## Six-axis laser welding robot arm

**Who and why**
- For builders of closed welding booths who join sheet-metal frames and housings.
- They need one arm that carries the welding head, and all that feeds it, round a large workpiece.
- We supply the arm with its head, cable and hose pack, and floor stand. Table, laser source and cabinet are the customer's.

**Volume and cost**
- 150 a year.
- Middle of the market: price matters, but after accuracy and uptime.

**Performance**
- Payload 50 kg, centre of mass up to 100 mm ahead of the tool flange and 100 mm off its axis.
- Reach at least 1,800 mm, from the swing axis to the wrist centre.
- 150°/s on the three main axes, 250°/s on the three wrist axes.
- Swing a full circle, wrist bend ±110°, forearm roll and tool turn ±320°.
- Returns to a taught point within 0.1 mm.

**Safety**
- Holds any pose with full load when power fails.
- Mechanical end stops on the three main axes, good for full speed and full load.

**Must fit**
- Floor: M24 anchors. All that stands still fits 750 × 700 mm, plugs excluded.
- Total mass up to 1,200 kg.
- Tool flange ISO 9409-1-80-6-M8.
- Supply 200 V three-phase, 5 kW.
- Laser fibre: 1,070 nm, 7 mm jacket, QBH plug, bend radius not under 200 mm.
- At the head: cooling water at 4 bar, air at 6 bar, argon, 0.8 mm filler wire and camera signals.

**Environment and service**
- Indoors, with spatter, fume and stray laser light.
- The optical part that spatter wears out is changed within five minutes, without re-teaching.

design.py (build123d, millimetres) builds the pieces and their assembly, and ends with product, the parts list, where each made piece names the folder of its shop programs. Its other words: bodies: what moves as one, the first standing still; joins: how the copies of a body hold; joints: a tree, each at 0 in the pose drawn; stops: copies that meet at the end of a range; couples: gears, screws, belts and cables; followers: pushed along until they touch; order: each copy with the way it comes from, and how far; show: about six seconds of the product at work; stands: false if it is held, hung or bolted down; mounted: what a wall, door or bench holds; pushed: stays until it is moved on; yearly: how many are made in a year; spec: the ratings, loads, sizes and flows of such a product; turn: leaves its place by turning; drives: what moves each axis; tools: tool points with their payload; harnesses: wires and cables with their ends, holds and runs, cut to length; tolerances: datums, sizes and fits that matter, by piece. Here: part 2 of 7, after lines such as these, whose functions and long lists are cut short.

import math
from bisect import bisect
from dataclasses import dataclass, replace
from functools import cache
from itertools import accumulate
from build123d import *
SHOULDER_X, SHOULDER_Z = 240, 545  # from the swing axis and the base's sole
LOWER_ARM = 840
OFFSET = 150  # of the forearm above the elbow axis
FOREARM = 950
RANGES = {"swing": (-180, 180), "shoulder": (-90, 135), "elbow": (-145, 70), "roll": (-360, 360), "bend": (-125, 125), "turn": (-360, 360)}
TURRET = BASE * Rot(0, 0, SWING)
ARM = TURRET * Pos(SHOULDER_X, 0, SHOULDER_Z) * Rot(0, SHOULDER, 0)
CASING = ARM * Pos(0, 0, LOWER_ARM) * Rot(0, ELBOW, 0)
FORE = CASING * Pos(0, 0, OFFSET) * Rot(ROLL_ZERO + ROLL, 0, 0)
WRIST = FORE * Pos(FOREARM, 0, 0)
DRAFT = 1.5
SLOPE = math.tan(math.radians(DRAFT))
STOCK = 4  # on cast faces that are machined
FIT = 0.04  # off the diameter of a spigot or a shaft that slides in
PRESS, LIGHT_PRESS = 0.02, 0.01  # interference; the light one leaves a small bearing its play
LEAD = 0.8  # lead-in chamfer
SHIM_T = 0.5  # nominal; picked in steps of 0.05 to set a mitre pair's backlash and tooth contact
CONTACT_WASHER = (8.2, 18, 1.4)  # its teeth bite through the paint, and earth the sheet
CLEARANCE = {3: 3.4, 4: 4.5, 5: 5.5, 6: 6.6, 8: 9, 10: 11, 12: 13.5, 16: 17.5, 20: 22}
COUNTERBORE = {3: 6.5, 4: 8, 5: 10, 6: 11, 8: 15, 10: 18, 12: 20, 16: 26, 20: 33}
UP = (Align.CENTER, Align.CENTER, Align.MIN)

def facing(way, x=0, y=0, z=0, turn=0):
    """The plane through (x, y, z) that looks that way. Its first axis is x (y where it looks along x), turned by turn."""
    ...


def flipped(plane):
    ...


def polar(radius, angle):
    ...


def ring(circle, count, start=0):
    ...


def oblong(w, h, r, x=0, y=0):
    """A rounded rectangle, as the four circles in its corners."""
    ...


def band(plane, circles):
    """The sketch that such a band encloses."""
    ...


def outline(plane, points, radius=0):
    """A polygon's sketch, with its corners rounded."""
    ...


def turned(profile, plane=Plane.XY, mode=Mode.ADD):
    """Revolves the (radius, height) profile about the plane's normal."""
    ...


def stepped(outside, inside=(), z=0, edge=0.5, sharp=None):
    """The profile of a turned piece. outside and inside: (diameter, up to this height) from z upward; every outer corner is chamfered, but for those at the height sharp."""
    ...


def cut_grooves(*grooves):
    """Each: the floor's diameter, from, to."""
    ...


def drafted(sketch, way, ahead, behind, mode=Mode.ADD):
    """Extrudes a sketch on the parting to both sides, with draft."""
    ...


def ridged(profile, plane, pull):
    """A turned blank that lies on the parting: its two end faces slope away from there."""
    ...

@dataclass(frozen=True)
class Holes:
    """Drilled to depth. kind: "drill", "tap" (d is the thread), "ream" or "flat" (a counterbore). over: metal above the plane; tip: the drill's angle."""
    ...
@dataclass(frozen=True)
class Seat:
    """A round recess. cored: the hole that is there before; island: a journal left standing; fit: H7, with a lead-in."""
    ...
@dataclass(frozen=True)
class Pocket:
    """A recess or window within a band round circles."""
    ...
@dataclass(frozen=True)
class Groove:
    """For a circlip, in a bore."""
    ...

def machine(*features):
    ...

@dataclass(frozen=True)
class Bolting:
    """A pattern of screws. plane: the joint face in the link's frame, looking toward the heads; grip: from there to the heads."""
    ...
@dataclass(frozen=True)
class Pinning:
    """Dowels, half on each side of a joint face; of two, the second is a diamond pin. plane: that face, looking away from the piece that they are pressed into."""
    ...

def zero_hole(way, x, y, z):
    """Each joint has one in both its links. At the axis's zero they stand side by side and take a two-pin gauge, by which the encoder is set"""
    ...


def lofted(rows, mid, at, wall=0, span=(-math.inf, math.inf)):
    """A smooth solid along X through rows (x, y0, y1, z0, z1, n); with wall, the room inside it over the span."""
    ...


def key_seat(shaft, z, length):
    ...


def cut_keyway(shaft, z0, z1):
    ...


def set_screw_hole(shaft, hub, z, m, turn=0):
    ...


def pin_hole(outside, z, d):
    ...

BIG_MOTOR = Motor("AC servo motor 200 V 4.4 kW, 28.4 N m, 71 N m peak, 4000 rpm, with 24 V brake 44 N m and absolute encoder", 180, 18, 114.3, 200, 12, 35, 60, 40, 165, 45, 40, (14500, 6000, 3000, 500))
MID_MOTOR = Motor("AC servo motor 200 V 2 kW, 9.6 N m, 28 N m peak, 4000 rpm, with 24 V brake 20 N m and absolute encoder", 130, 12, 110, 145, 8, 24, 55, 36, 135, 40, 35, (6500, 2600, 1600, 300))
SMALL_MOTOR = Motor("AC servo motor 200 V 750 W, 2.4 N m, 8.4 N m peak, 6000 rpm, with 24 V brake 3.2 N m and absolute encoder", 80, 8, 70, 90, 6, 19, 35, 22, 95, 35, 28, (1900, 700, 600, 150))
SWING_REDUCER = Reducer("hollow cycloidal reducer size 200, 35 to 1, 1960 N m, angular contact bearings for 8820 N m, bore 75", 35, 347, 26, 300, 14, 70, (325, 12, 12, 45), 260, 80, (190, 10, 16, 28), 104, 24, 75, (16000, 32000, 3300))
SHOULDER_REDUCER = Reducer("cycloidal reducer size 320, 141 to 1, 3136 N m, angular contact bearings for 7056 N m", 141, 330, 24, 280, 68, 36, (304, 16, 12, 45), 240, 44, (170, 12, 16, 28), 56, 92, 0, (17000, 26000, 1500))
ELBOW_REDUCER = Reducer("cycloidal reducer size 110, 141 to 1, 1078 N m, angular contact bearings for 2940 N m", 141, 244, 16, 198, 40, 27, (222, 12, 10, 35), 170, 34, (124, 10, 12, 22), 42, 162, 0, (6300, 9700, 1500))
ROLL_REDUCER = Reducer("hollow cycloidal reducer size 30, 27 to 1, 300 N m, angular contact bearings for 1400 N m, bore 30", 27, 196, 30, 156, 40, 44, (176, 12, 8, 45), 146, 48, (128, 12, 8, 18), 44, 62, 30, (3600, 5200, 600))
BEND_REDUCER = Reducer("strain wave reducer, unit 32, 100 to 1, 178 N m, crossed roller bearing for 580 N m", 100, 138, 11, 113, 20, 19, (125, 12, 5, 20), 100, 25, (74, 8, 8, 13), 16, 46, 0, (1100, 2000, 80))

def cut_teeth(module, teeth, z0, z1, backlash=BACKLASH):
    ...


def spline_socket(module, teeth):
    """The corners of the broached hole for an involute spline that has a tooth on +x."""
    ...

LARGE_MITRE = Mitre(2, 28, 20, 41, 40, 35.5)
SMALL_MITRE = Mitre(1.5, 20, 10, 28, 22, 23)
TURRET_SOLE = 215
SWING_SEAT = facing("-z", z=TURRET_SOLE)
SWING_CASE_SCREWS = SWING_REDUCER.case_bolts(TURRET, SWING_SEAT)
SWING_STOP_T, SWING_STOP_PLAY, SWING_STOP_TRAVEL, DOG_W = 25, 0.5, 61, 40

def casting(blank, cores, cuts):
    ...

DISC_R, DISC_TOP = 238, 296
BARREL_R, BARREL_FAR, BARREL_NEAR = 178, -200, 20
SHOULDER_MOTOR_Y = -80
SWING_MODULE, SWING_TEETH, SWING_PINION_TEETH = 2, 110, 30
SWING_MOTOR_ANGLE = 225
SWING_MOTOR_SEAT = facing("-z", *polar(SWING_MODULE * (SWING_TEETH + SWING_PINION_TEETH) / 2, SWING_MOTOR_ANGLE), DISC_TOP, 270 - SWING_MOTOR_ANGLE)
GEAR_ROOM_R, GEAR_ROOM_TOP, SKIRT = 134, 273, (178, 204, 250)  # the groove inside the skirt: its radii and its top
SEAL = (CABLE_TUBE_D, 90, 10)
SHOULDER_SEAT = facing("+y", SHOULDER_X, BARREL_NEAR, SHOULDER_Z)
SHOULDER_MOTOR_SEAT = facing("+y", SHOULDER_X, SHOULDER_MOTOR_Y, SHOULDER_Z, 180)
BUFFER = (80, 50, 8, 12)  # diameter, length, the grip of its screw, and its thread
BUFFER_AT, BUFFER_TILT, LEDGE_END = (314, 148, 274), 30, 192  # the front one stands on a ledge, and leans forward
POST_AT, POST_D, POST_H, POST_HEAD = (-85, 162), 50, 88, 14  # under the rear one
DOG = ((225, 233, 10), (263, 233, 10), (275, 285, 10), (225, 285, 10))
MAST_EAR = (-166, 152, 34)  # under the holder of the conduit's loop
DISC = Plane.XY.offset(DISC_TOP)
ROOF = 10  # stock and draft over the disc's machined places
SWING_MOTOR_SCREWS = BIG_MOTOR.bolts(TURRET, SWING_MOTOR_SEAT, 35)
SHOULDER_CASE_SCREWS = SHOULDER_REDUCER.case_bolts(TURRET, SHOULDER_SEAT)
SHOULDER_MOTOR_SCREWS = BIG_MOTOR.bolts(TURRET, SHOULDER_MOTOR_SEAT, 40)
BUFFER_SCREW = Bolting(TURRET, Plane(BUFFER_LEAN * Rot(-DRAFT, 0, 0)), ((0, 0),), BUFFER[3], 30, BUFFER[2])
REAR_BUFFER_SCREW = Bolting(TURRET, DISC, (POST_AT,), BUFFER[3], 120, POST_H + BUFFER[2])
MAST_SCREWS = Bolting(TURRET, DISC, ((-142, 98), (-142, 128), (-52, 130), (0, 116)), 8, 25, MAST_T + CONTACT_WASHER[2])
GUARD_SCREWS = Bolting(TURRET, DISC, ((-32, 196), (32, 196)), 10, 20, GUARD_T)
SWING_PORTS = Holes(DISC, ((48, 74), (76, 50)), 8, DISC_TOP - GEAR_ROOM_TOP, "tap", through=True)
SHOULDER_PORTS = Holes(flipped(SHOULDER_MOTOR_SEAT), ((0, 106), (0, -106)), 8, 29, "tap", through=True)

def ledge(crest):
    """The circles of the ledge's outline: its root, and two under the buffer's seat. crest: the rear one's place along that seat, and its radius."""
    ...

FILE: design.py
@cache
def turret_blank():
    low, high = TURRET_SOLE - STOCK - 1.5, DISC_TOP + ROOF - 1
    with BuildPart() as blank:
        ridged([(0, low), (DISC_R, low), (DISC_R, high - 18), (DISC_R - 12, high), (0, high)], Plane.XY, "+y")
        turned(stepped([(SKIRT[0] + SKIRT[1], TURRET_SOLE + 5)], z=TURRET_SOLE - STOCK))  # reducer 1's seat
        with BuildPart():  # the shoulder's barrel on its foot
            drafted(band(Plane.XZ, ((SHOULDER_X, SHOULDER_Z, BARREL_R), (92, 270, 22), (200, 282, 34), (310, 328, 44))), "+y", BARREL_NEAR + STOCK, -BARREL_FAR)
            fillet(edges().group_by(Axis.Y)[0], 10)
        drafted(band(Plane.XZ, ledge((-44, 10))), "+y", LEDGE_END, 20)
        drafted(band(Plane.XZ, ledge((-78, 16))), "+y", BUFFER_AT[1], 20)  # its rib
        drafted(band(Plane.XZ, DOG), "+y", DOG_W / 2, DOG_W / 2)
    return blank.part


CUP_R, FOOT_ROOM, FOOT_WALL_Y = 135, ((112, 310, 18), (225, 298, 18), (305, 325, 28)), -30


@cache
def turret_cores():
    floor = SHOULDER_MOTOR_Y - STOCK
    with BuildPart() as cup:  # round motor 2, and down into the foot
        extrude(band(Plane.XZ.offset(-floor), ((SHOULDER_X, SHOULDER_Z, CUP_R), *FOOT_ROOM)), floor - BARREL_FAR, taper=-DRAFT)
        extrude(cup.faces().sort_by(Axis.Y)[0], 40, taper=5)
        with BuildSketch(Plane.XZ.offset(-floor)) as foot:
            add(band(Plane.XY, ((SHOULDER_X, SHOULDER_Z, CUP_R - 1), *((x, z, r - 1) for x, z, r in FOOT_ROOM))))
            with Locations((SHOULDER_X, SHOULDER_Z)):
                Circle(168, mode=Mode.SUBTRACT)
            fillet(foot.vertices().filter_by(lambda v: abs(math.hypot(v.X - SHOULDER_X, v.Y - SHOULDER_Z) - 168) < 0.1), 8)
        extrude(amount=floor - FOOT_WALL_Y, taper=1)
    seat = SHOULDER_REDUCER.body / 2 - STOCK
    with BuildPart() as bore:
        turned([(0, floor - BARREL_NEAR - 1), (52, floor - BARREL_NEAR - 1), (53, -72), (seat - 8, -72), (seat, -64), (seat, STOCK), (seat - 3, 44), (0, 44)], SHOULDER_SEAT)
    with BuildPart() as gears:
        inner, outer, top = SKIRT
        turned([(0, TURRET_SOLE - 60), (outer + 2, TURRET_SOLE - 60), (outer, top - 5), (outer - 5, top), (inner + 7, top), (inner + 2, top - 5), (inner, TURRET_SOLE - STOCK),
                (GEAR_ROOM_R + 2, TURRET_SOLE - STOCK), (GEAR_ROOM_R, GEAR_ROOM_TOP - 6), (GEAR_ROOM_R - 6, GEAR_ROOM_TOP), (33, GEAR_ROOM_TOP), (32, DISC_TOP + 50), (0, DISC_TOP + 50)])
    return cup.part + bore.part, gears.part


def spot(point, d):
    return Seat(Plane(DISC.location * Pos(point)), d, 0, over=ROOF)


def over_the_gear_room(holes):
    """Those that lie over the gear room go through."""
    inner = tuple(p for p in holes.points if Vector(holes.plane.from_local_coords((*p, -DISC_TOP))).length < GEAR_ROOM_R - 10)
    return replace(holes, points=tuple(p for p in holes.points if p not in inner)), replace(holes, points=inner, depth=DISC_TOP - GEAR_ROOM_TOP, through=True)


# They clamp the casting on the mill
TURRET_CLAMPING = Holes(Plane.XY.offset(DISC_TOP + ROOF), tuple(polar(191, angle) for angle in (25, 40, 53, 66, 172, 186, 268, 284)), 6.6, DISC_TOP + ROOF - SKIRT[2], through=True)
TURRET_CUTS = (
    TURRET_CLAMPING,
    Seat(SWING_SEAT, 2 * DISC_R + 16, 0, 2 * GEAR_ROOM_R, 6),
    SWING_REDUCER.seat(SWING_SEAT, 2 * GEAR_ROOM_R), SWING_CASE_SCREWS.tapped(),
    Pocket(flipped(SWING_MOTOR_SEAT), oblong(186, 186, 14), 0, ROOF),
    Seat(flipped(SWING_MOTOR_SEAT), BIG_MOTOR.pilot, 6, fit=True),
    Seat(flipped(SWING_MOTOR_SEAT).offset(-6), 68, DISC_TOP - TURRET_SOLE - 20),
    *over_the_gear_room(SWING_MOTOR_SCREWS.tapped()),
    Seat(DISC, 96, 0, 62, ROOF), Seat(DISC, SEAL[1], SEAL[2], 62, fit=True), Seat(DISC.offset(-SEAL[2]), 76, 14, 62),
    *(spot(point, 18) for point in SWING_PORTS.points), SWING_PORTS,
    Pocket(DISC, oblong(210, 100, 11, -78, 100), 0, ROOF), spot(MAST_EAR[:2], 2 * MAST_EAR[2] + 8), *over_the_gear_room(MAST_SCREWS.tapped()),
    Pocket(DISC, oblong(124, 68, 11, 0, 200), 0, ROOF), GUARD_SCREWS.tapped(), spot(POST_AT, POST_D + 6), REAR_BUFFER_SCREW.tapped(),
    Seat(SHOULDER_SEAT, 2 * BARREL_R + 6, 0, 260, STOCK),
    SHOULDER_REDUCER.seat(SHOULDER_SEAT, 264), SHOULDER_CASE_SCREWS.tapped(),
    BUFFER_SCREW.tapped(28),
    Seat(flipped(SHOULDER_MOTOR_SEAT), 246, 0, 100, STOCK),
    Seat(flipped(SHOULDER_MOTOR_SEAT), BIG_MOTOR.pilot, 29, 100, fit=True), SHOULDER_MOTOR_SCREWS.tapped(29), SHOULDER_PORTS,
    zero_hole("-y", 0, -DISC_R, 232), zero_hole("+x", SHOULDER_X + BARREL_R, 4, SHOULDER_Z))


def make_turret():
    return casting(turret_blank(), turret_cores(), TURRET_CUTS)


@cache
def make_buffer(d, length, grip, m):
    """Its steel foot is as thick as the grip. The screw's head lies below the end of its stroke."""
    with BuildPart() as buffer:
        turned(stepped([(d, length)], [(CLEARANCE[m], grip), (COUNTERBORE[m], length)], edge=d / 30))
    return buffer.part


BUFFER_POST = stepped([(POST_D, POST_H - POST_HEAD), (BUFFER[0], POST_H)], [(14, POST_H)], edge=LEAD)


def make_buffer_post():
    with BuildPart() as post:
        turned(BUFFER_POST)
    return post.part


CENTRE_GEAR_W, CENTRE_GEAR_PILOT = 22, 2
CENTRE_GEAR_FACE = Plane.XY.offset(TURRET_SOLE + SWING_REDUCER.tail)
SWING_INPUT = TURRET * Rot(0, 0, SWING_MOTOR_ANGLE + 180 / SWING_TEETH)  # a gap looks at the pinion
CENTRE_GEAR_SCREWS = Bolting(SWING_INPUT, CENTRE_GEAR_FACE, ring(90, 6), 6, 30, CENTRE_GEAR_W - CENTRE_GEAR_PILOT)
SWING_INPUT_HOLES = replace(CENTRE_GEAR_SCREWS.tapped(), plane=facing("-z", z=-SWING_REDUCER.tail))
CENTRE_GEAR = stepped([(SWING_MODULE * (SWING_TEETH + 2), CENTRE_GEAR_W)], [(SWING_REDUCER.input + FIT, CENTRE_GEAR_PILOT), (SWING_REDUCER.bore, CENTRE_GEAR_W)])
CENTRE_GEAR_HOLES = replace(CENTRE_GEAR_SCREWS.clear(), plane=Plane.XY.offset(CENTRE_GEAR_W))
SWING_PINION_HUB, SWING_PINION_L, SWING_PINION_W, SWING_PINION_SET = 52, 48, 24, 12
SWING_PINION = stepped([(SWING_PINION_HUB, SWING_PINION_L - SWING_PINION_W), (SWING_MODULE * (SWING_PINION_TEETH + 2), SWING_PINION_L)], [(BIG_MOTOR.shaft, SWING_PINION_L)])
SWING_PINION_SET_HOLE = set_screw_hole(BIG_MOTOR.shaft, SWING_PINION_HUB, SWING_PINION_SET, 6)


def make_centre_gear():
    with BuildPart() as gear:
        turned(CENTRE_GEAR)
        cut_teeth(SWING_MODULE, SWING_TEETH, 0, CENTRE_GEAR_W)
        machine(CENTRE_GEAR_HOLES)
    return gear.part


def make_swing_pinion():
    with BuildPart() as pinion:
        turned(SWING_PINION)
        cut_teeth(SWING_MODULE, SWING_PINION_TEETH, SWING_PINION_L - SWING_PINION_W, SWING_PINION_L)
        cut_keyway(BIG_MOTOR.shaft, 0, SWING_PINION_L)
        machine(SWING_PINION_SET_HOLE)
    return pinion.part


# ================================================================ lower arm
ARM_PARTING, ARM_OUTER, ARM_WALL = 160, 205, 28
ARM_AXES = Plane((0, 0, 0), x_dir=(0, 0, 1), z_dir=(0, 1, 0))
# along the arm; its back and front; its inner and outer side; fullness
ARM_ROWS = [(60, -140, 140, 78, 196, 5), (150, -132, 118, 80, 198, 5), (250, -112, 78, 96, 200, 6), (340, -102, 62, 106, 200, 6),
            (480, -98, 58, 114, 200, 6), (620, -96, 62, 120, 200, 6), (720, -100, 86, 133, 200, 5), (800, -96, 96, 137, 198, 5)]
HUB_R, HUB_FACE, HUB_RECESS_R, HUB_FLOOR = 170, 60, 118, 92
TOP_R, TOP_FACE, TOP_RECESS_R, TOP_FLOOR = 112, 130, 86, 158
CORE_HOLES = (340, 580)  # ovals in the inner side
ELBOW_SEAT_Y = 100
ARM_SIDE = facing("+y", 0, ARM_OUTER, 0, -90)  # its axes: along the arm, and forward
ARM_COVER_T = 10
ARM_COVER = ((LOWER_ARM, 0, TOP_R - 2), (712, 62, 12), (712, -62, 12))
CABLE_PLATE_T, TONGUE_X = 6, 22  # its tongue runs down to the hub
# A dog on the elbow housing bears a buffer on each side, which meets a flank of the lower arm face on, 1 degree past the end of the range. Squeezed by half, it takes 320 J at 44 kN: the loaded forearm at full speed
ELBOW_STOP_R, ELBOW_DOG_ANGLE, ELBOW_DOG = 150, 66, (50, 60, 70)  # angles run forward from upright; the dog's length, width and height
DOG_FOOT_H, DOG_BLADE = 22, 26  # its wide foot keeps it from tipping, and its blade stands between the buffers
ELBOW_BUFFER, ELBOW_BUFFER_Y, FLANK_Y = (45, 36, 4, 8), 134, 118
FLANK, FLANK_END = DOG_BLADE / 2 + ELBOW_BUFFER[1], 165  # from the dog's middle, and from the elbow's axis; the horn passes just beyond


def radial(y, z, angle):
    """The plane across the elbow's axis whose first axis points outward at that angle, and its second forward."""
    return facing("+y", 0, y, z, angle - 90)


REAR_STOP, FRONT_STOP = (radial(ARM_PARTING, LOWER_ARM, ELBOW_DOG_ANGLE + end + math.copysign(1, end)) for end in RANGES["elbow"])

SHOULDER_OUTPUT_SCREWS = SHOULDER_REDUCER.output_bolts(ARM, facing("+y", y=BARREL_NEAR), 50, HUB_FLOOR - BARREL_NEAR - SHOULDER_REDUCER.face)
ELBOW_OUTPUT_SCREWS = ELBOW_REDUCER.output_bolts(ARM, facing("+y", 0, ELBOW_SEAT_Y, LOWER_ARM), 40, TOP_FLOOR - ELBOW_SEAT_Y - ELBOW_REDUCER.face)
ARM_COVER_SCREWS = Bolting(ARM, ARM_SIDE, (*((LOWER_ARM + a, b) for a, b in (polar(98, angle) for angle in (-80, -27, 27, 80))), (728, -56), (728, 56)), 6, 16, ARM_COVER_T - 5)
CABLE_PLATE_SCREWS = Bolting(ARM, ARM_SIDE, (*((z, x) for z in (400, 560) for x in (-56, 20)), (229, TONGUE_X), (138, TONGUE_X)), 8, 20, CABLE_PLATE_T)


def hub_profile(radius, face, outer, bevel):
    lean = SLOPE * (ARM_PARTING - face)
    return [(0, face - STOCK), (radius - lean, face - STOCK), (radius, ARM_PARTING), (radius - 1, outer - bevel), (radius - 1 - bevel, outer), (0, outer)]


@cache
def arm_blank():
    with BuildPart() as blank:
        add(lofted(ARM_ROWS, ARM_PARTING, ARM_AXES))
        turned(hub_profile(HUB_R, HUB_FACE, ARM_OUTER - 3, 26), facing("+y"))
        turned(hub_profile(TOP_R + 1, TOP_FACE, ARM_OUTER + STOCK, 1), facing("+y", z=LOWER_ARM))
        root = (60, -150, 20)
        drafted(band(REAR_STOP, ((126, -FLANK - 9, 9), root, (FLANK_END, -FLANK - 4, 4))), "+y", 26, ARM_PARTING - FLANK_Y)  # the rear flank's ear, and its web
        drafted(band(REAR_STOP, ((70, -FLANK - 11, 9), (50, -130, 20), (146, -FLANK - 11, 9))), "+y", 25, 24)
        drafted(band(facing("-y", 0, ARM_PARTING, LOWER_ARM), ((-143, -18, 33), (-70, -40, 30), (-70, 25, 40))), "+y", 26, 0.5)
        drafted(band(FRONT_STOP, ((128, FLANK + 6, 10), (FLANK_END, FLANK + 6, 10), (135, 112, 14))), "+y", 0, ARM_PARTING - FLANK_Y)  # the front flank's boss, and the dog's way to it
        extrude(band(FRONT_STOP.offset(-0.5), oblong(110, FLANK + 40, 8, 176, FLANK / 2 - 20)), FLANK_Y - ARM_PARTING, taper=-DRAFT, mode=Mode.SUBTRACT)
        pads = ARM_SIDE.offset(-20)
        extrude(band(pads, oblong(420, 116, 20, 482, -18)), 20 + STOCK, taper=3)  # under the cable plate
        extrude(band(pads, oblong(200, 44, 14, 222, TONGUE_X)), 20 + STOCK, taper=3)
        extrude(band(pads, ((LOWER_ARM - 20, 0, 88), (711, 62, 14), (711, -62, 14))), 20 + STOCK, taper=3)  # under the cover
    return blank.part


@cache
def arm_cores():
    with BuildPart() as beam:
        add(lofted(ARM_ROWS, ARM_PARTING, ARM_AXES, ARM_WALL, (100, 660)))
        turned([(0, 0), (HUB_RECESS_R + 36, 0), (HUB_RECESS_R + 36, ARM_OUTER), (0, ARM_OUTER)], facing("+y"), Mode.SUBTRACT)  # the hub's wall
        for z in CORE_HOLES:
            extrude(band(Plane(ARM_SIDE.offset(ARM_PARTING - ARM_OUTER).location), ((z - 18, -20, 27), (z + 18, -20, 27))), -100, taper=DRAFT)
    recesses = []
    for z, radius, floor, top in ((0, HUB_RECESS_R, HUB_FLOOR, ARM_OUTER - 3), (LOWER_ARM, TOP_RECESS_R, TOP_FLOOR, ARM_OUTER + STOCK)):
        with BuildPart() as recess:
            turned([(0, floor + STOCK), (radius - 8, floor + STOCK), (radius - 2, floor + 10), (radius, top), (radius, top + 1), (radius - 3, top + 30), (0, top + 30)], facing("+y", z=z))
        recesses.append(recess.part)
    return beam.part, *recesses


# They clamp the casting on the mill: the first two in the hubs' floors, the third behind the core holes
ARM_CLAMPING = (Holes(ARM_SIDE.offset(HUB_FLOOR + STOCK - ARM_OUTER), ring(100, 4), 6.6, HUB_FLOOR + 2 * STOCK - HUB_FACE, through=True),
                Holes(ARM_SIDE.offset(TOP_FLOOR + STOCK - ARM_OUTER), tuple((LOWER_ARM + a, b) for a, b in ring(70, 4)), 6.6, TOP_FLOOR + 2 * STOCK - TOP_FACE, through=True),
                Holes(ARM_SIDE.offset(STOCK), tuple((z + a, -20) for z in CORE_HOLES for a in (-24, 24)), 6.6, ARM_WALL + 12, through=True))
ARM_CUTS = (
    *ARM_CLAMPING, Pocket(ARM_SIDE, oblong(434, 130, 20, 482, -18), 0, STOCK), Pocket(ARM_SIDE, oblong(190, 56, 14, 210, TONGUE_X), 0, STOCK),
    Pocket(ARM_SIDE, ((LOWER_ARM, 0, TOP_R + 4), (708, 66, 18), (708, -66, 18)), 0, STOCK),
    SHOULDER_OUTPUT_SCREWS.sunk(STOCK), SHOULDER_OUTPUT_SCREWS.clear(), ELBOW_OUTPUT_SCREWS.sunk(STOCK), ELBOW_OUTPUT_SCREWS.clear(),
    ARM_COVER_SCREWS.tapped(), CABLE_PLATE_SCREWS.tapped(),
    zero_hole("+x", HUB_R - 2, 74, 0), zero_hole("-x", -TOP_R - 1, 144, LOWER_ARM),
    Seat(facing("-y", y=HUB_FACE), 2 * HUB_R, 0, over=STOCK),
    Seat(facing("-y", y=HUB_FACE), SHOULDER_REDUCER.output, BARREL_NEAR + SHOULDER_REDUCER.face - HUB_FACE, fit=True),
    Seat(facing("-y", 0, TOP_FACE, LOWER_ARM), 2 * TOP_R + 6, 0, over=STOCK),
    Seat(facing("-y", 0, TOP_FACE, LOWER_ARM), ELBOW_REDUCER.output, ELBOW_SEAT_Y + ELBOW_REDUCER.face - TOP_FACE, fit=True))


def make_lower_arm():
    return casting(arm_blank(), arm_cores(), ARM_CUTS)


def plate(plane, circles, thick, cuts, bevel=0):
    """A milled plate that stands on the plane."""
    with BuildPart() as part:
        extrude(band(plane, circles), thick)
        if bevel:
            chamfer(part.edges().group_by(Axis(plane.origin, plane.z_dir))[-1], bevel)
        machine(*cuts)
    return part.part


ARM_COVER_BEVEL = 4
ARM_COVER_PORT = Holes(ARM_SIDE.offset(ARM_COVER_T), ((750, 62),), 10, ARM_COVER_T, "tap", through=True)  # a screw in it jacks the cover off
ARM_COVER_CUTS = (ARM_COVER_SCREWS.sunk(ARM_COVER_T - ARM_COVER_SCREWS.grip), ARM_COVER_SCREWS.clear(), ARM_COVER_PORT)


def make_arm_cover():
    return plate(ARM_SIDE, ARM_COVER, ARM_COVER_T, ARM_COVER_CUTS, ARM_COVER_BEVEL)


# ================================================================ elbow housing
ELBOW_R, ELBOW_NEAR, ELBOW_FAR = 131, 92, -135
ELBOW_BACK, ELBOW_FRONT, ELBOW_TOP, NOSE_X = -65, 130, 274, 190
ELBOW_MOTOR_Y, WALL_X = -70, -15  # motor 3's face, and the back of the wall between belt room and gear room
ROLL_MODULE, ROLL_TEETH, ROLL_PINION_TEETH = 1.5, 88, 24
ROLL_MOTOR_Y = -ROLL_MODULE * (ROLL_TEETH + ROLL_PINION_TEETH) / 2
BEND_MOTOR_Z = OFFSET + 82.25  # for a belt of 325
MOTOR_PLATE_T = 15
MOTOR_X = ELBOW_BACK - MOTOR_PLATE_T
B6005, B6805, B6807, B6003, B6000, B6810 = (25, 47, 12), (25, 37, 7), (35, 47, 7), (17, 35, 10), (10, 26, 8), (50, 65, 7)  # bore, outside, width
# Lip seals part the grease rooms from the belts and from the dry forearm: shaft, outside, width
WALL_SEAL, PINION_SEAL, ROLL_SEAL, WRIST_SEAL, INNER_SEAL, BEVEL_SEAL = (25, 40, 7), (40, 47, 4), (25, 32, 4), (25, 52, 7), (12, 18, 3), (25, 33, 4)
WALL_T, SEAL_GAP = 24, 1  # the gap lies between a bearing and its seal
ELBOW_SEAT = facing("+y", y=ELBOW_SEAT_Y)
ELBOW_MOTOR_SEAT = facing("+y", y=ELBOW_MOTOR_Y, turn=180)
ROLL_SEAT = facing("+x", NOSE_X, 0, OFFSET)
ELBOW_REAR = facing("-x", ELBOW_BACK)  # its axes: y, and down
ROLL_MOTOR_SEAT = facing("+x", MOTOR_X, ROLL_MOTOR_Y, OFFSET, -90)
BEND_MOTOR_SEAT = facing("+x", MOTOR_X, 0, BEND_MOTOR_Z)
TURN_MOTOR_SEAT = facing("+x", MOTOR_X, 0, OFFSET, -90)
WRIST_MOTOR_SEATS = (ROLL_MOTOR_SEAT, BEND_MOTOR_SEAT, TURN_MOTOR_SEAT)
TRAY_T = 3

ELBOW_CASE_SCREWS = ELBOW_REDUCER.case_bolts(CASING, ELBOW_SEAT)
ELBOW_MOTOR_SCREWS = MID_MOTOR.bolts(CASING, ELBOW_MOTOR_SEAT, 25)
ROLL_CASE_SCREWS = ROLL_REDUCER.case_bolts(CASING, ROLL_SEAT)
MOTOR_PLATE_SCREWS = Bolting(CASING, ELBOW_REAR, ((75, -120), (75, -257), (-115, -257), (-115, -224)), 8, 30, MOTOR_PLATE_T)
MOTOR_PLATE_PINS = Pinning(CASING, ELBOW_REAR, ((75, -188), (-88, -259)))  # they line the motors up with the bearings in the wall
WRIST_MOTOR_SCREWS = Bolting(CASING, facing("-x", MOTOR_X), tuple((seat.origin.Y + a, b - seat.origin.Z) for seat in (ROLL_MOTOR_SEAT, TURN_MOTOR_SEAT) for a, b in ring(SMALL_MOTOR.circle, 4, 45)),
                             6, 20, SMALL_MOTOR.flange)
# Motor 5 floats 0.8 each way on smaller screws and in a wide hole, and is clamped with its belt drawn tight
BEND_MOTOR_WASHER = (5.3, 10, 1)
BEND_MOTOR_SCREWS = Bolting(CASING, facing("-x", MOTOR_X, 0, BEND_MOTOR_Z), ring(SMALL_MOTOR.circle, 4, 45), 5, 20, SMALL_MOTOR.flange + BEND_MOTOR_WASHER[2])
SHIELD_T = 5
SHIELD_SCREWS = Bolting(CASING, facing("-y", y=ELBOW_FAR), ((108, 122), (108, 248)), 8, 16, SHIELD_T)
TRAY_SCREWS = Bolting(CASING, Plane.XY.offset(ELBOW_TOP), ((-30, 70), (110, 70), (110, -100), (-30, -100)), 8, 20, TRAY_T + CONTACT_WASHER[2])
TRAY_NEAR = 112
TRAY_SIDE_SCREW = Bolting(CASING, facing("+y", 110, ELBOW_NEAR, 250), ((0, 0),), 6, 30, TRAY_NEAR - ELBOW_NEAR)
TRAY_SPACER = (6.4, 12, TRAY_SIDE_SCREW.grip - TRAY_T)
FITTING_HOLES = Holes(facing("+y", 92, ELBOW_NEAR, 136), (*((0, 15 * k) for k in range(-2, 3)), (-15, 0), (15, 0)), 6, 9, "tap")  # for the user's valves
# The conduit crosses the lower arm's outer side, and ends on a horn that stands in the one sector which the arm never sweeps. A trough leads the harness on behind the tray's side
HORN_LEAN, HORN_R, TROUGH_DEPTH = 17, 202, 12
HORN_TURN = Rot(0, HORN_LEAN, 0)
HORN_SOLE = Plane(HORN_TURN * facing("+y", 0, ELBOW_NEAR, HORN_R).location)  # its axes: forward, and toward the elbow's axis
HORN_FOOT_T, HORN_WASHER = 6, (6.4, 12, 1.6)
HORN_SCREWS = Bolting(CASING, HORN_SOLE, ((-18, -34), (18, -34), (39, -10), (-15, 33)), 6, 16, HORN_FOOT_T + HORN_WASHER[2])
TROUGH = Pocket(HORN_SOLE, oblong(176, 36, 12, -68), TROUGH_DEPTH)
# Through the window belt 5 is led onto its pulley, tensioned and inspected, and the tube pulley's set screw is reached
BELT_WINDOW_FACE, BELT_WINDOW, BELT_LID_T = facing("-y", -36, ELBOW_FAR, 175), oblong(34, 70, 8), 2
BELT_LID_SCREWS = Bolting(CASING, BELT_WINDOW_FACE, ((0, -44), (0, 44)), 5, 10, BELT_LID_T, "ISO7380")
DOG_BOSS_Y, DOG_SLOT = 98, 12  # the dog stands in a slot, whose sides take the blow
DOG_AT = Plane(radial(DOG_BOSS_Y - DOG_SLOT, 0, ELBOW_DOG_ANGLE).location * Pos(ELBOW_STOP_R, 0))
DOG_SCREWS = Bolting(CASING, DOG_AT, ((-14, 0), (14, 0)), 10, 80, ELBOW_DOG[2] - 15)
DOG_SIDES = [facing(way, 0, side * DOG_BLADE / 2, ELBOW_BUFFER_Y - DOG_AT.origin.Y) for way, side in (("+y", 1), ("-y", -1))]
ELBOW_BUFFER_SCREWS = [Bolting(CASING * DOG_AT.location, side, ((0, 0),), ELBOW_BUFFER[3], 16, ELBOW_BUFFER[2]) for side in DOG_SIDES]
ELBOW_PORTS = Holes(facing("-y", y=ELBOW_MOTOR_Y), ((77, 0), (0, -77)), 8, 22, "tap", through=True)
ROLL_PORTS = Holes(facing("-y", 0, ELBOW_FAR + 2, OFFSET), ((20, 0), (80, 0)), 8, 26, "tap", through=True)


@cache
def elbow_blank():
    back, top = ELBOW_BACK - STOCK - 3, ELBOW_TOP + STOCK + 3
    with BuildPart() as blank:
        with BuildPart():  # the case of the wrist drives
            drafted(band(Plane.XZ, oblong(ELBOW_FRONT - back, top - 96, 14, (ELBOW_FRONT + back) / 2, (top + 96) / 2)), "+y", ELBOW_NEAR, -ELBOW_FAR)
            fillet(edges().group_by(Axis.Y)[0] + edges().group_by(Axis.Y)[-1], 6)
        drafted(band(Plane.XZ, ((0, 0, ELBOW_R), (118, 30, 20), (104, 120, 16))), "+y", ELBOW_NEAR - 2, STOCK - ELBOW_MOTOR_Y)
        with BuildPart():  # the lobe under the forearm
            drafted(band(Plane.XZ, ((10, -10, 100), (84, -64, 104))), "+y", 20, -ELBOW_MOTOR_Y - 2)
            fillet(edges().group_by(Axis.Y)[0], 30)
            fillet(edges().group_by(Axis.Y)[-1], 19)
        turned([(0, -20), (124, -20), (123, STOCK), (0, STOCK)], ELBOW_SEAT)
        drafted(band(radial(0, 0, ELBOW_DOG_ANGLE), oblong(80, ELBOW_DOG[1] + 28, 10, ELBOW_STOP_R - 9)), "+y", DOG_BOSS_Y, 30)  # under the dog
        ridged([(0, -75), (89, -75), (89, -30), (98, -18), (98, 5), (0, 5)], ROLL_SEAT, "+y")
    return blank.part


@cache
def elbow_cores():
    with BuildPart() as belt_room:
        extrude(band(facing("+x", WALL_X - STOCK), ((36, 134, 22), (42, 244, 16), (0, BEND_MOTOR_Z, 30), (-84, 226, 16), (ROLL_MOTOR_Y, OFFSET, 31))), -90, taper=-1)
        fillet(belt_room.edges().group_by(Axis.X)[-1], 3)
    with BuildPart() as gear_room:
        extrude(band(facing("+x", WALL_X + WALL_T), ((0, OFFSET, 72), (54, 230, 16), (-94, 230, 16), (ROLL_MOTOR_Y, OFFSET, 28))), 99)
        fillet(gear_room.edges().group_by(Axis.X)[0] + gear_room.edges().group_by(Axis.X)[-1], 4)
        turned([(0, -100), (70.5, -100), (73, 6), (73, 70), (0, 70)], ROLL_SEAT)
    with BuildPart() as barrel:
        extrude(band(Plane.XZ.offset(48), ((-50, 34, 44), (-8, -18, 82), (84, -64, 80), (84, 38, 26))), -46)
        extrude(band(Plane.XZ.offset(2), ((-50, 34, 44), (-8, -18, 82), (30, -22, 70), (84, 38, 26))), -64)
        turned([(0, -215), (49, -215), (51, -140), (60, -130), (60, -48), (88, -44), (94, -38), (95, STOCK), (92, 40), (0, 40)], ELBOW_SEAT)
    with BuildPart() as deck:  # leaves the tray's face without draft
        extrude(band(TRAY_SCREWS.plane, oblong(300, 300, 10, 30, -20)), 40)
    return belt_room.part, gear_room.part, barrel.part, deck.part


def wall_seat(y, way, *seats):
    """A way through the wall, and its seats: each a diameter and a depth."""
    wall = facing("-x", WALL_X, y, OFFSET)
    return Seat(wall, 58, 0, over=2 * STOCK), Seat(wall, way, WALL_T + 1), *(Seat(wall, d, depth, way, fit=True) for d, depth in seats)


WALL_SEATS = (*wall_seat(0, 34, (WALL_SEAL[1], B6005[2] + SEAL_GAP + WALL_SEAL[2]), (B6005[1] - PRESS, B6005[2])), *wall_seat(ROLL_MOTOR_Y, 43, (B6807[1], B6807[2] + SEAL_GAP + PINION_SEAL[2])))
# They clamp the casting on the mill. Motor 3's flange seals the first, and plugs the second
ELBOW_CLAMPING = Holes(flipped(ELBOW_MOTOR_SEAT).offset(STOCK), ring(130, 4, 34), 6.6, 34, through=True)
WALL_CLAMPING = Holes(facing("-x", WALL_X - STOCK, 0, OFFSET), ((-35, -40), (22, -48), (42, 15), (-42, 20)), 8, WALL_T + STOCK, "tap", through=True)
ELBOW_FIRST_HOLES = (replace(ELBOW_CLAMPING, d=14, depth=11, through=False, tip=118), ELBOW_CLAMPING, WALL_CLAMPING)
ELBOW_CUTS = (
    Seat(ELBOW_SEAT, 252, 0, 180, STOCK), ELBOW_REDUCER.seat(ELBOW_SEAT, 170), ELBOW_CASE_SCREWS.tapped(),
    Pocket(DOG_AT.offset(DOG_SLOT), oblong(ELBOW_DOG[0] + 12, ELBOW_DOG[1] + 0.1, 6), DOG_SLOT, 6), DOG_SCREWS.tapped(),
    Seat(flipped(ELBOW_MOTOR_SEAT), 178, 0, 94, STOCK), Seat(flipped(ELBOW_MOTOR_SEAT), MID_MOTOR.pilot, 6, 94, fit=True), ELBOW_MOTOR_SCREWS.tapped(), ELBOW_PORTS,
    Pocket(BELT_WINDOW_FACE, BELT_WINDOW, 35), BELT_LID_SCREWS.tapped(), TRAY_SIDE_SCREW.tapped(), FITTING_HOLES, TROUGH, HORN_SCREWS.tapped(), zero_hole("+y", 180, 98, OFFSET),
    Holes(ROLL_PORTS.plane, ROLL_PORTS.points, 18, 0, "flat", over=2), ROLL_PORTS,
    SHIELD_SCREWS.tapped(),
    Seat(ROLL_SEAT, 202, 0, 136, 5), ROLL_REDUCER.seat(ROLL_SEAT, 138), ROLL_CASE_SCREWS.tapped(),
    Pocket(ELBOW_REAR, oblong(270, 192, 11, -20, -198), 0, 20), *WALL_SEATS, MOTOR_PLATE_SCREWS.tapped(), MOTOR_PLATE_PINS.seats())
ELBOW_JIG_HOLES = (TRAY_SCREWS.tapped(), zero_hole("-x", 1 - ELBOW_R, 74, 0))


def make_elbow_housing():
    return casting(elbow_blank(), elbow_cores(), ELBOW_FIRST_HOLES + ELBOW_CUTS + ELBOW_JIG_HOLES)


DOG_STEPS = tuple(Pocket(facing("+z", 0, side * (DOG_BLADE / 2 + 13), ELBOW_DOG[2]), oblong(ELBOW_DOG[0] + 24, 26, 11), ELBOW_DOG[2] - DOG_FOOT_H) for side in (1, -1))
ELBOW_DOG_CUTS = (replace(DOG_SCREWS, plane=Plane.XY).sunk(ELBOW_DOG[2] - DOG_SCREWS.grip), replace(DOG_SCREWS, plane=Plane.XY).clear())
ELBOW_DOG_TAP = ELBOW_BUFFER_SCREWS[0].tapped(DOG_BLADE)  # it takes both buffers' screws


def make_elbow_dog():
    with BuildPart() as dog:
        Box(*ELBOW_DOG, align=UP)
        machine(*DOG_STEPS, *ELBOW_DOG_CUTS, ELBOW_DOG_TAP)
    return dog.part


def make_belt_lid():
    with BuildPart() as lid:
        extrude(band(BELT_WINDOW_FACE, oblong(46, 104, 8)), BELT_LID_T)
        machine(BELT_LID_SCREWS.clear())
    return lid.part


MOTOR_PLATE = oblong(216, 169, 12, -22, -188.5)
MOTOR_PLATE_CUTS = (*(Seat(flipped(seat), SMALL_MOTOR.pilot, MOTOR_PLATE_T, fit=True) for seat in (ROLL_MOTOR_SEAT, TURN_MOTOR_SEAT)), Seat(flipped(BEND_MOTOR_SEAT), SMALL_MOTOR.pilot + 2, MOTOR_PLATE_T),
                    MOTOR_PLATE_SCREWS.clear(), replace(MOTOR_PLATE_PINS.seats(MOTOR_PLATE_T), plane=ELBOW_REAR.offset(MOTOR_PLATE_T)), WRIST_MOTOR_SCREWS.tapped(MOTOR_PLATE_T), BEND_MOTOR_SCREWS.tapped(MOTOR_PLATE_T),
                    Pocket(ELBOW_REAR.offset(MOTOR_PLATE_T), oblong(2 * TROUGH_DEPTH, 38, 8, ELBOW_NEAR, -232), MOTOR_PLATE_T))


def make_motor_plate():
    return plate(ELBOW_REAR, MOTOR_PLATE, MOTOR_PLATE_T, MOTOR_PLATE_CUTS)


# The drives inside the elbow
SOCKET_X = MOTOR_X + 6  # where the sockets on the wrist motors' shafts begin
SOCKET_DEPTH = SMALL_MOTOR.reach - 6
ROLL_GEAR_X, ROLL_GEAR_W, ROLL_TUBE_D, ROLL_TUBE_SOCKET = 17, 16, 52, 18
ROLL_TUBE_L = NOSE_X - ROLL_REDUCER.tail + ROLL_TUBE_SOCKET - ROLL_GEAR_X
ROLL_SEAL_END = B6805[2] + SEAL_GAP + ROLL_SEAL[2]
ROLL_GEAR = stepped([(ROLL_MODULE * (ROLL_TEETH + 2), ROLL_GEAR_W), (ROLL_TUBE_D, ROLL_TUBE_L)],
                    [(B6805[1] - PRESS, B6805[2]), (ROLL_SEAL[1], ROLL_SEAL_END), (30, ROLL_TUBE_L - ROLL_TUBE_SOCKET), (ROLL_REDUCER.input + FIT, ROLL_TUBE_L)])
ROLL_PIN_D, ROLL_PIN_L = 5, 10
ROLL_GEAR_PIN_HOLE = pin_hole(ROLL_TUBE_D, ROLL_TUBE_L - ROLL_TUBE_SOCKET / 2, ROLL_PIN_D)
ROLL_INPUT_PIN_HOLE = pin_hole(ROLL_REDUCER.input, ROLL_TUBE_SOCKET / 2 - ROLL_REDUCER.tail, ROLL_PIN_D)
PINION_COLLAR = WALL_X + B6807[2] - SOCKET_X
PINION_TEETH_Z = (ROLL_GEAR_X - 1 - SOCKET_X, ROLL_GEAR_X + ROLL_GEAR_W + 1 - SOCKET_X)
PINION_TRACK = (PINION_COLLAR + 0.8, PINION_COLLAR + 8)  # of the seal, which the teeth pass
PINION_PROFILE = [(33, PINION_COLLAR - 10), (B6807[0] + PRESS, PINION_COLLAR), (38.5, PINION_TRACK[0]), (PINION_SEAL[0], PINION_TRACK[1]), (ROLL_MODULE * (ROLL_PINION_TEETH + 2), PINION_TEETH_Z[1])]
PINION_LEAD = (PINION_SEAL[0] / 2, PINION_TRACK[1], 1.5)  # a cone leads the seal's lip onto its track: the corner, and the cone's length
ROLL_PINION = [(r, z - PINION_LEAD[2] * ((r, z) == PINION_LEAD[:2]))
               for r, z in stepped(PINION_PROFILE, [(SMALL_MOTOR.shaft, SOCKET_DEPTH + 8), (0, PINION_TEETH_Z[1])], sharp=PINION_TRACK[1])]
ROLL_PINION_NECK = (28, PINION_TRACK[1], PINION_TEETH_Z[0])  # where the hob runs out
SOCKET_SET_Z = 12
ROLL_PINION_SET_HOLE = set_screw_hole(SMALL_MOTOR.shaft, 33, SOCKET_SET_Z, 6)
COUPLING_D, COUPLING_L, SPLINE_Z, SPLINE_PILOT, SOCKET_KEYWAY = 32, 42, 32, 9.8, 27.5
SPLINE = (0.5, 22)  # module and teeth; it is hardened, goes together with spline grease, centres the inner shaft and lets it float endwise
COUPLING = stepped([(COUPLING_D, COUPLING_L)], [(SMALL_MOTOR.shaft, SPLINE_Z), (SPLINE_PILOT, COUPLING_L)], sharp=SPLINE_Z)
COUPLING_SET_HOLE = set_screw_hole(SMALL_MOTOR.shaft, COUPLING_D, SOCKET_SET_Z, 6)


def make_roll_gear():
    with BuildPart() as gear:
        turned(ROLL_GEAR)
        cut_teeth(ROLL_MODULE, ROLL_TEETH, 0, ROLL_GEAR_W)
        machine(ROLL_GEAR_PIN_HOLE)
    return gear.part


def make_roll_pinion():
    with BuildPart() as pinion:
        turned(ROLL_PINION)
        cut_grooves(ROLL_PINION_NECK)
        cut_teeth(ROLL_MODULE, ROLL_PINION_TEETH, *PINION_TEETH_Z)
        cut_keyway(SMALL_MOTOR.shaft, 0, SOCKET_KEYWAY)
        machine(ROLL_PINION_SET_HOLE)
    return pinion.part

def make_coupling():
    with BuildPart() as coupling:
        turned(COUPLING)
        cut_keyway(SMALL_MOTOR.shaft, 0, SOCKET_KEYWAY)
        extrude(outline(Plane.XY.offset(SPLINE_Z), spline_socket(*SPLINE)), COUPLING_L, mode=Mode.SUBTRACT)
        machine(COUPLING_SET_HOLE)
    return coupling.part


# ================================================================ forearm, about its own axis z, measured from the elbow
FORE_ROOT, FORE_END = NOSE_X + ROLL_REDUCER.face, FOREARM - 162
TUBE_R, NECK_D, NECK_FLANGE_R, NECK_FLANGE_T = 55, 82, 56, 23
ROOT_R, ROOT_T, ROOT_PILOT = 78, 50, 3
WRIST_PILOT_D, WRIST_PILOT_L = 64, 5
FORE_WALL = 11
FOREARM_SCREWS = ROLL_REDUCER.output_bolts(FORE, facing("+x", NOSE_X), 65, ROOT_T)
WRIST_SCREWS = Bolting(FORE, facing("-x", FORE_END), ring(98, 8, 22.5), 6, 35, NECK_FLANGE_T)
WRIST_PIN = Pinning(FORE, facing("-x", FORE_END), ((46, 0),), 8)  # it clocks the wrist and takes the roll torque
NECK_X = FORE_END - NECK_FLANGE_T
FORE_RELIEFS = ((2 * TUBE_R + 2, FORE_ROOT + ROOT_T, FORE_ROOT + ROOT_T + 5), (NECK_D + 2, NECK_X - 5, NECK_X))  # turned behind the flanges
FORE_SEAM = (2 * ROOT_R - 3, FORE_ROOT + 28, FORE_ROOT + 31)  # a groove round the root's flange
FORE_SKIN = [(TUBE_R + 1, FORE_RELIEFS[0][2]), (TUBE_R, FORE_RELIEFS[0][2] + 5), (TUBE_R, 664), (NECK_D / 2 + 3, 700), (NECK_D / 2, 716), (NECK_D / 2, NECK_X - 10), (NECK_D / 2 + 1, NECK_X - 5)]
FORE_BORE = [(TUBE_R - FORE_WALL, 650), (28, 705)]
FOREARM_SECTION = [(FORE_BORE[0][0], FORE_ROOT), (ROLL_REDUCER.output / 2, FORE_ROOT), (ROLL_REDUCER.output / 2, FORE_ROOT - ROOT_PILOT + LEAD), (ROLL_REDUCER.output / 2 + LEAD, FORE_ROOT - ROOT_PILOT),
                   (ROOT_R - LEAD, FORE_ROOT - ROOT_PILOT), (ROOT_R, FORE_ROOT - ROOT_PILOT + LEAD), (ROOT_R, FORE_ROOT + ROOT_T), (TUBE_R + 1, FORE_ROOT + ROOT_T), *FORE_SKIN,
                   (NECK_D / 2 + 1, NECK_X), (NECK_FLANGE_R, NECK_X), (NECK_FLANGE_R, FORE_END - LEAD), (NECK_FLANGE_R - LEAD, FORE_END),
                   (WRIST_PILOT_D / 2 + LEAD, FORE_END), (WRIST_PILOT_D / 2, FORE_END - LEAD), (WRIST_PILOT_D / 2, FORE_END - WRIST_PILOT_L - 1), (FORE_BORE[1][0], FORE_END - WRIST_PILOT_L - 1), *FORE_BORE[::-1]]


@cache
def forearm_blank():
    with BuildPart() as blank:
        turned([(0, FORE_ROOT), (TUBE_R + 1, FORE_ROOT), *FORE_SKIN, (NECK_D / 2 + 1, FORE_END), (0, FORE_END)])
        for r, start, end in ((ROOT_R, FORE_ROOT - ROOT_PILOT, FORE_ROOT + ROOT_T), (NECK_FLANGE_R, NECK_X, FORE_END)):
            ridged([(0, start - STOCK), (r + 3, start - STOCK), (r + 3, end + STOCK), (0, end + STOCK)], Plane.XY, "+y")
    return blank.part


@cache
def forearm_cores():
    (wide, _), (narrow, _) = FORE_BORE
    with BuildPart() as core:
        turned([(0, FORE_ROOT - 72), (wide, FORE_ROOT - 70), *FORE_BORE, (narrow, FORE_END + 60), (0, FORE_END + 61)])
    return (core.part,)


SWIVEL_AT, SWIVEL_SCREWS_X, SUPPORT_RISE, STRUT_AT = (462, 80), (375, 420), 7, 190  # the conduit's support rises from its swivel at this angle, and has its strut so far along
STRUT_X, STRUT_Y = (a + b for a, b in zip(SWIVEL_AT, polar(STRUT_AT, SUPPORT_RISE)))
FOREARM_HOLES = (Holes(facing("-z", z=FORE_ROOT), FOREARM_SCREWS.points, CLEARANCE[8], ROOT_T, through=True),
                 Holes(facing("+z", z=FORE_END), WRIST_SCREWS.points, CLEARANCE[6], NECK_FLANGE_T, through=True),
                 Holes(facing("+z", z=FORE_END), WRIST_PIN.points, WRIST_PIN.d + 0.1, WRIST_PIN.length / 2 + 1), zero_hole("-y", 0, -ROOT_R, FORE_ROOT + 16),
                 *(Holes(facing("+x", TUBE_R, 0, x), ((0, 0),), m, FORE_WALL + 1, "tap", through=True) for x, m in (*((x, 6) for x in SWIVEL_SCREWS_X), (STRUT_X, 8))))


def make_forearm():
    with BuildPart() as forearm:
        turned(FOREARM_SECTION)
        cut_grooves(FORE_SEAM)
        machine(*FOREARM_HOLES)
    return forearm.part


# ================================================================ wrist
WRIST_BACK, WRIST_FRONT = FORE_END - FOREARM, 50
BEND_SEAT_Y, BEND_FLANGE_R = 66, 70
CROSS_BEARING_Y, BOSS_END = -42, -67  # the cross shaft's bearings begin; the boss ends
FRONT_BEARING_X, REAR_BEARING_X = -LARGE_MITRE.back - SHIM_T, -112  # the tube shaft's bearings' outer faces
CAP_BORE, CAP_T = 62, 6
BEND_SEAT = facing("+y", y=BEND_SEAT_Y)
WRIST_NOSE, WRIST_REAR = facing("+x", WRIST_FRONT), facing("-x", WRIST_BACK)
BEND_CASE_SCREWS = BEND_REDUCER.case_bolts(WRIST, BEND_SEAT)
CAP_SCREWS = Bolting(WRIST, WRIST_NOSE, ring(72, 4, 45), 4, 16, CAP_T)
WRIST_PORTS = Holes(facing("+z", z=40), ((0, 0), (-LARGE_MITRE.pin_z, 0)), 8, 10, "tap", through=True)  # the second gives way to the mitre's set screw
BORE_CLIP = (37, 32, 1.5)  # DIN 472 35 x 1.5: groove, free edge, thickness
SHAFT_CLIP = (23.9, 30, 1.2)  # DIN 471 25 x 1.2


@cache
def wrist_blank():
    with BuildPart() as blank:
        flange = WRIST_BACK + NECK_FLANGE_T
        back, front, far, near = WRIST_BACK - WRIST_PILOT_L - STOCK, WRIST_FRONT + STOCK, BOSS_END - STOCK, BEND_SEAT_Y + STOCK
        ridged([(0, back), (NECK_FLANGE_R, back), (NECK_FLANGE_R, flange), (NECK_D / 2 + 4, flange + 3), (NECK_D / 2, flange + 8), (NECK_D / 2, front), (0, front)], facing("+x"), "+z")
        ridged([(0, far), (29, far), (29, -48), (33, -44), (41, -42), (46, -36), (46, 24), (50, 29), (BEND_FLANGE_R - 3, 32), (BEND_FLANGE_R, 36), (BEND_FLANGE_R, near), (0, near)], facing("+y"), "+z")
    return blank.part


@cache
def wrist_cores():
    with BuildPart() as core:
        turned([(0, WRIST_BACK - 45), (19.5, WRIST_BACK - 45), (19.5, -40), (27, -38), (27, WRIST_FRONT + 40), (0, WRIST_FRONT + 40)], facing("+x"))
        turned([(0, BOSS_END - 45), (12.5, BOSS_END - 45), (12.5, -30), (29, -30), (33, -26), (33, BEND_SEAT_Y - 17), (52, BEND_SEAT_Y - 16), (52, BEND_SEAT_Y + 45), (0, BEND_SEAT_Y + 45)], facing("+y"))
    return (core.part,)


def bevel_shaft_seats(x, mouth, clear_to):
    """For a bevel shaft, from -y: the way for its gear, in which its seal sits, its two bearings' seat and their circlip's groove."""
    plane, pair = facing("-y", x, mouth), CROSS_BEARING_Y - 2 * B6003[2]
    return Seat(plane, BEVEL_SEAL[1], clear_to - mouth, fit=True), Seat(plane, B6003[1], CROSS_BEARING_Y - mouth, BEVEL_SEAL[1], fit=True), Groove(facing("-y", x, pair - 1.6), BORE_CLIP[0], 1.6, B6003[1])


WRIST_CUTS = (
    Seat(BEND_SEAT, 2 * BEND_FLANGE_R + 4, 0, 100, 5), BEND_REDUCER.seat(BEND_SEAT, 62), BEND_CASE_SCREWS.tapped(),
    Seat(facing("-y", y=BOSS_END), 62, 0, over=4), Seat(facing("-y", y=BOSS_END), 94, B6810[2], island=B6810[0] + PRESS), *bevel_shaft_seats(0, BOSS_END, -28),
    Seat(WRIST_NOSE, NECK_D + 2, 0, 50, BEND_FLANGE_R - WRIST_FRONT), Seat(WRIST_NOSE, CAP_BORE, WRIST_FRONT - FRONT_BEARING_X, 52, fit=True),
    Seat(facing("+x", FRONT_BEARING_X), B6005[1] - PRESS, B6005[2], 37, fit=True), CAP_SCREWS.tapped(),
    Seat(WRIST_REAR.offset(WRIST_PILOT_L), 2 * NECK_FLANGE_R + 4, 0, 37, 5), Seat(WRIST_REAR.offset(WRIST_PILOT_L), 2 * NECK_FLANGE_R + 4, WRIST_PILOT_L, island=WRIST_PILOT_D - FIT),
    Seat(WRIST_REAR.offset(WRIST_PILOT_L), WRIST_SEAL[1], REAR_BEARING_X - WRIST_BACK + WRIST_PILOT_L, 37, fit=True), Seat(facing("-x", REAR_BEARING_X), B6005[1] - PRESS, B6005[2], 37, fit=True),
    replace(WRIST_SCREWS.tapped(), plane=WRIST_REAR), replace(WRIST_PIN.seats(), plane=WRIST_REAR), zero_hole("+z", 0, BEND_SEAT_Y - 8, BEND_FLANGE_R),
    Holes(WRIST_PORTS.plane, WRIST_PORTS.points, 16, 0, "flat", over=7), WRIST_PORTS)


def make_wrist_housing():
    return casting(wrist_blank(), wrist_cores(), WRIST_CUTS)


# The inner shaft's bearing is pressed on its nose, and lies between the cap's lip and a circlip. So it holds the mitre gear both ways; an end cover shuts the bore
CAP_X = SMALL_MITRE.back + SHIM_T  # where that bearing begins
CAP_FACE = WRIST_FRONT - CAP_X
CAP_END, CAP_LIP, END_COVER = CAP_FACE + CAP_T + 5, (23.5, 2), (30, 6)
CAP_CLIP, CAP_CLIP_Z = (27.2, 22, 1.2), B6000[2] + 0.05  # DIN 472 26 x 1.2
CAP_GROOVE = Groove(Plane.XY.offset(CAP_CLIP_Z + CAP_CLIP[2]), CAP_CLIP[0], 1.3, B6000[1])
WRIST_CAP = stepped([(34, CAP_FACE - 10), (CAP_BORE - FIT, CAP_FACE), (NECK_D, CAP_FACE + CAP_T), (52, CAP_END)],
                    [(CAP_LIP[0], 0), (B6000[1], B6000[2] + 5), (28, CAP_END - END_COVER[1]), (END_COVER[0], CAP_END)], -CAP_LIP[1], LEAD, sharp=0)
WRIST_CAP_HOLES = replace(CAP_SCREWS.clear(), plane=Plane.XY.offset(CAP_FACE + CAP_T))


def make_wrist_cap():
    with BuildPart() as cap:
        turned(WRIST_CAP)
        machine(CAP_GROOVE, WRIST_CAP_HOLES)
    return cap.part


def make_end_cover():
    """Free: its rim is 0.3 wider than its seat. Its open side, on z = 0, looks at the grease."""
    d, width = END_COVER
    with BuildPart() as cover:
        turned(stepped([(d + 0.3, width)], [(d - 4, width - 2), (0, width)]))
    return cover.part


TUBE_SHAFT_D, TUBE_SHAFT_BORE, TUBE_SHAFT_X = 25, 17, -30  # its rear end, from the elbow
TUBE_SHAFT_L = FOREARM - LARGE_MITRE.front - TUBE_SHAFT_X
TUBE_GROOVE_Z = FOREARM + REAR_BEARING_X - 1.3 - TUBE_SHAFT_X
TUBE_SEAL_Z = TUBE_SHAFT_L - INNER_SEAL[2] - 0.5
TUBE_SHAFT = stepped([(TUBE_SHAFT_D, TUBE_SHAFT_L)], [(TUBE_SHAFT_BORE, TUBE_SEAL_Z), (INNER_SEAL[1], TUBE_SHAFT_L)], edge=0.4, sharp=TUBE_SEAL_Z)
TUBE_GROOVE = (SHAFT_CLIP[0], TUBE_GROOVE_Z, TUBE_GROOVE_Z + 1.3)
TUBE_KEY_L = 12
TUBE_KEYS_Z = (1.5, TUBE_SHAFT_L - TUBE_KEY_L - 4)
TUBE_KEY_SEATS = tuple(key_seat(TUBE_SHAFT_D, z, TUBE_KEY_L) for z in TUBE_KEYS_Z)
TUBE_MITRE_SET_HOLE = set_screw_hole(TUBE_SHAFT_D, LARGE_MITRE.hub, LARGE_MITRE.pin_z, 5)
# Two oil-soaked bushes keep the inner shaft from whirling. The tips of two screws in the tube's wall reach into the groove of each; their ends lie below the tube's skin
STEADY_BUSHES_X, STEADY_BUSH_L, BUSH_SCREW = (300, 630), 20, (4, 5)
BUSH_SCREW_R = TUBE_SHAFT_D / 2 - 0.3
BUSH_SCREW_HOLES = tuple(Holes(facing(way, side * TUBE_SHAFT_D / 2, 0, x + STEADY_BUSH_L / 2 - TUBE_SHAFT_X), ((0, 0),), BUSH_SCREW[0], 5, "tap", through=True)
                         for x in STEADY_BUSHES_X for way, side in (("+x", 1), ("-x", -1)))


def make_tube_shaft():
    with BuildPart() as shaft:
        turned(TUBE_SHAFT)
        cut_grooves(TUBE_GROOVE)
        machine(*TUBE_KEY_SEATS, *BUSH_SCREW_HOLES)
    return shaft.part


END_ROOM = 3  # to the motor's shaft: the lengths between them add up within 1.6, and the shaft grows 0.3 when warm
INNER_SHAFT_D, INNER_SHAFT_X, SPLINE_L = 12, SOCKET_X + SOCKET_DEPTH + END_ROOM, 15
INNER_SHAFT_L = FOREARM + CAP_X + B6000[2] - INNER_SHAFT_X
INNER_NOSE_D, INNER_NOSE_Z = B6000[0] + LIGHT_PRESS, FOREARM + SMALL_MITRE.front - INNER_SHAFT_X
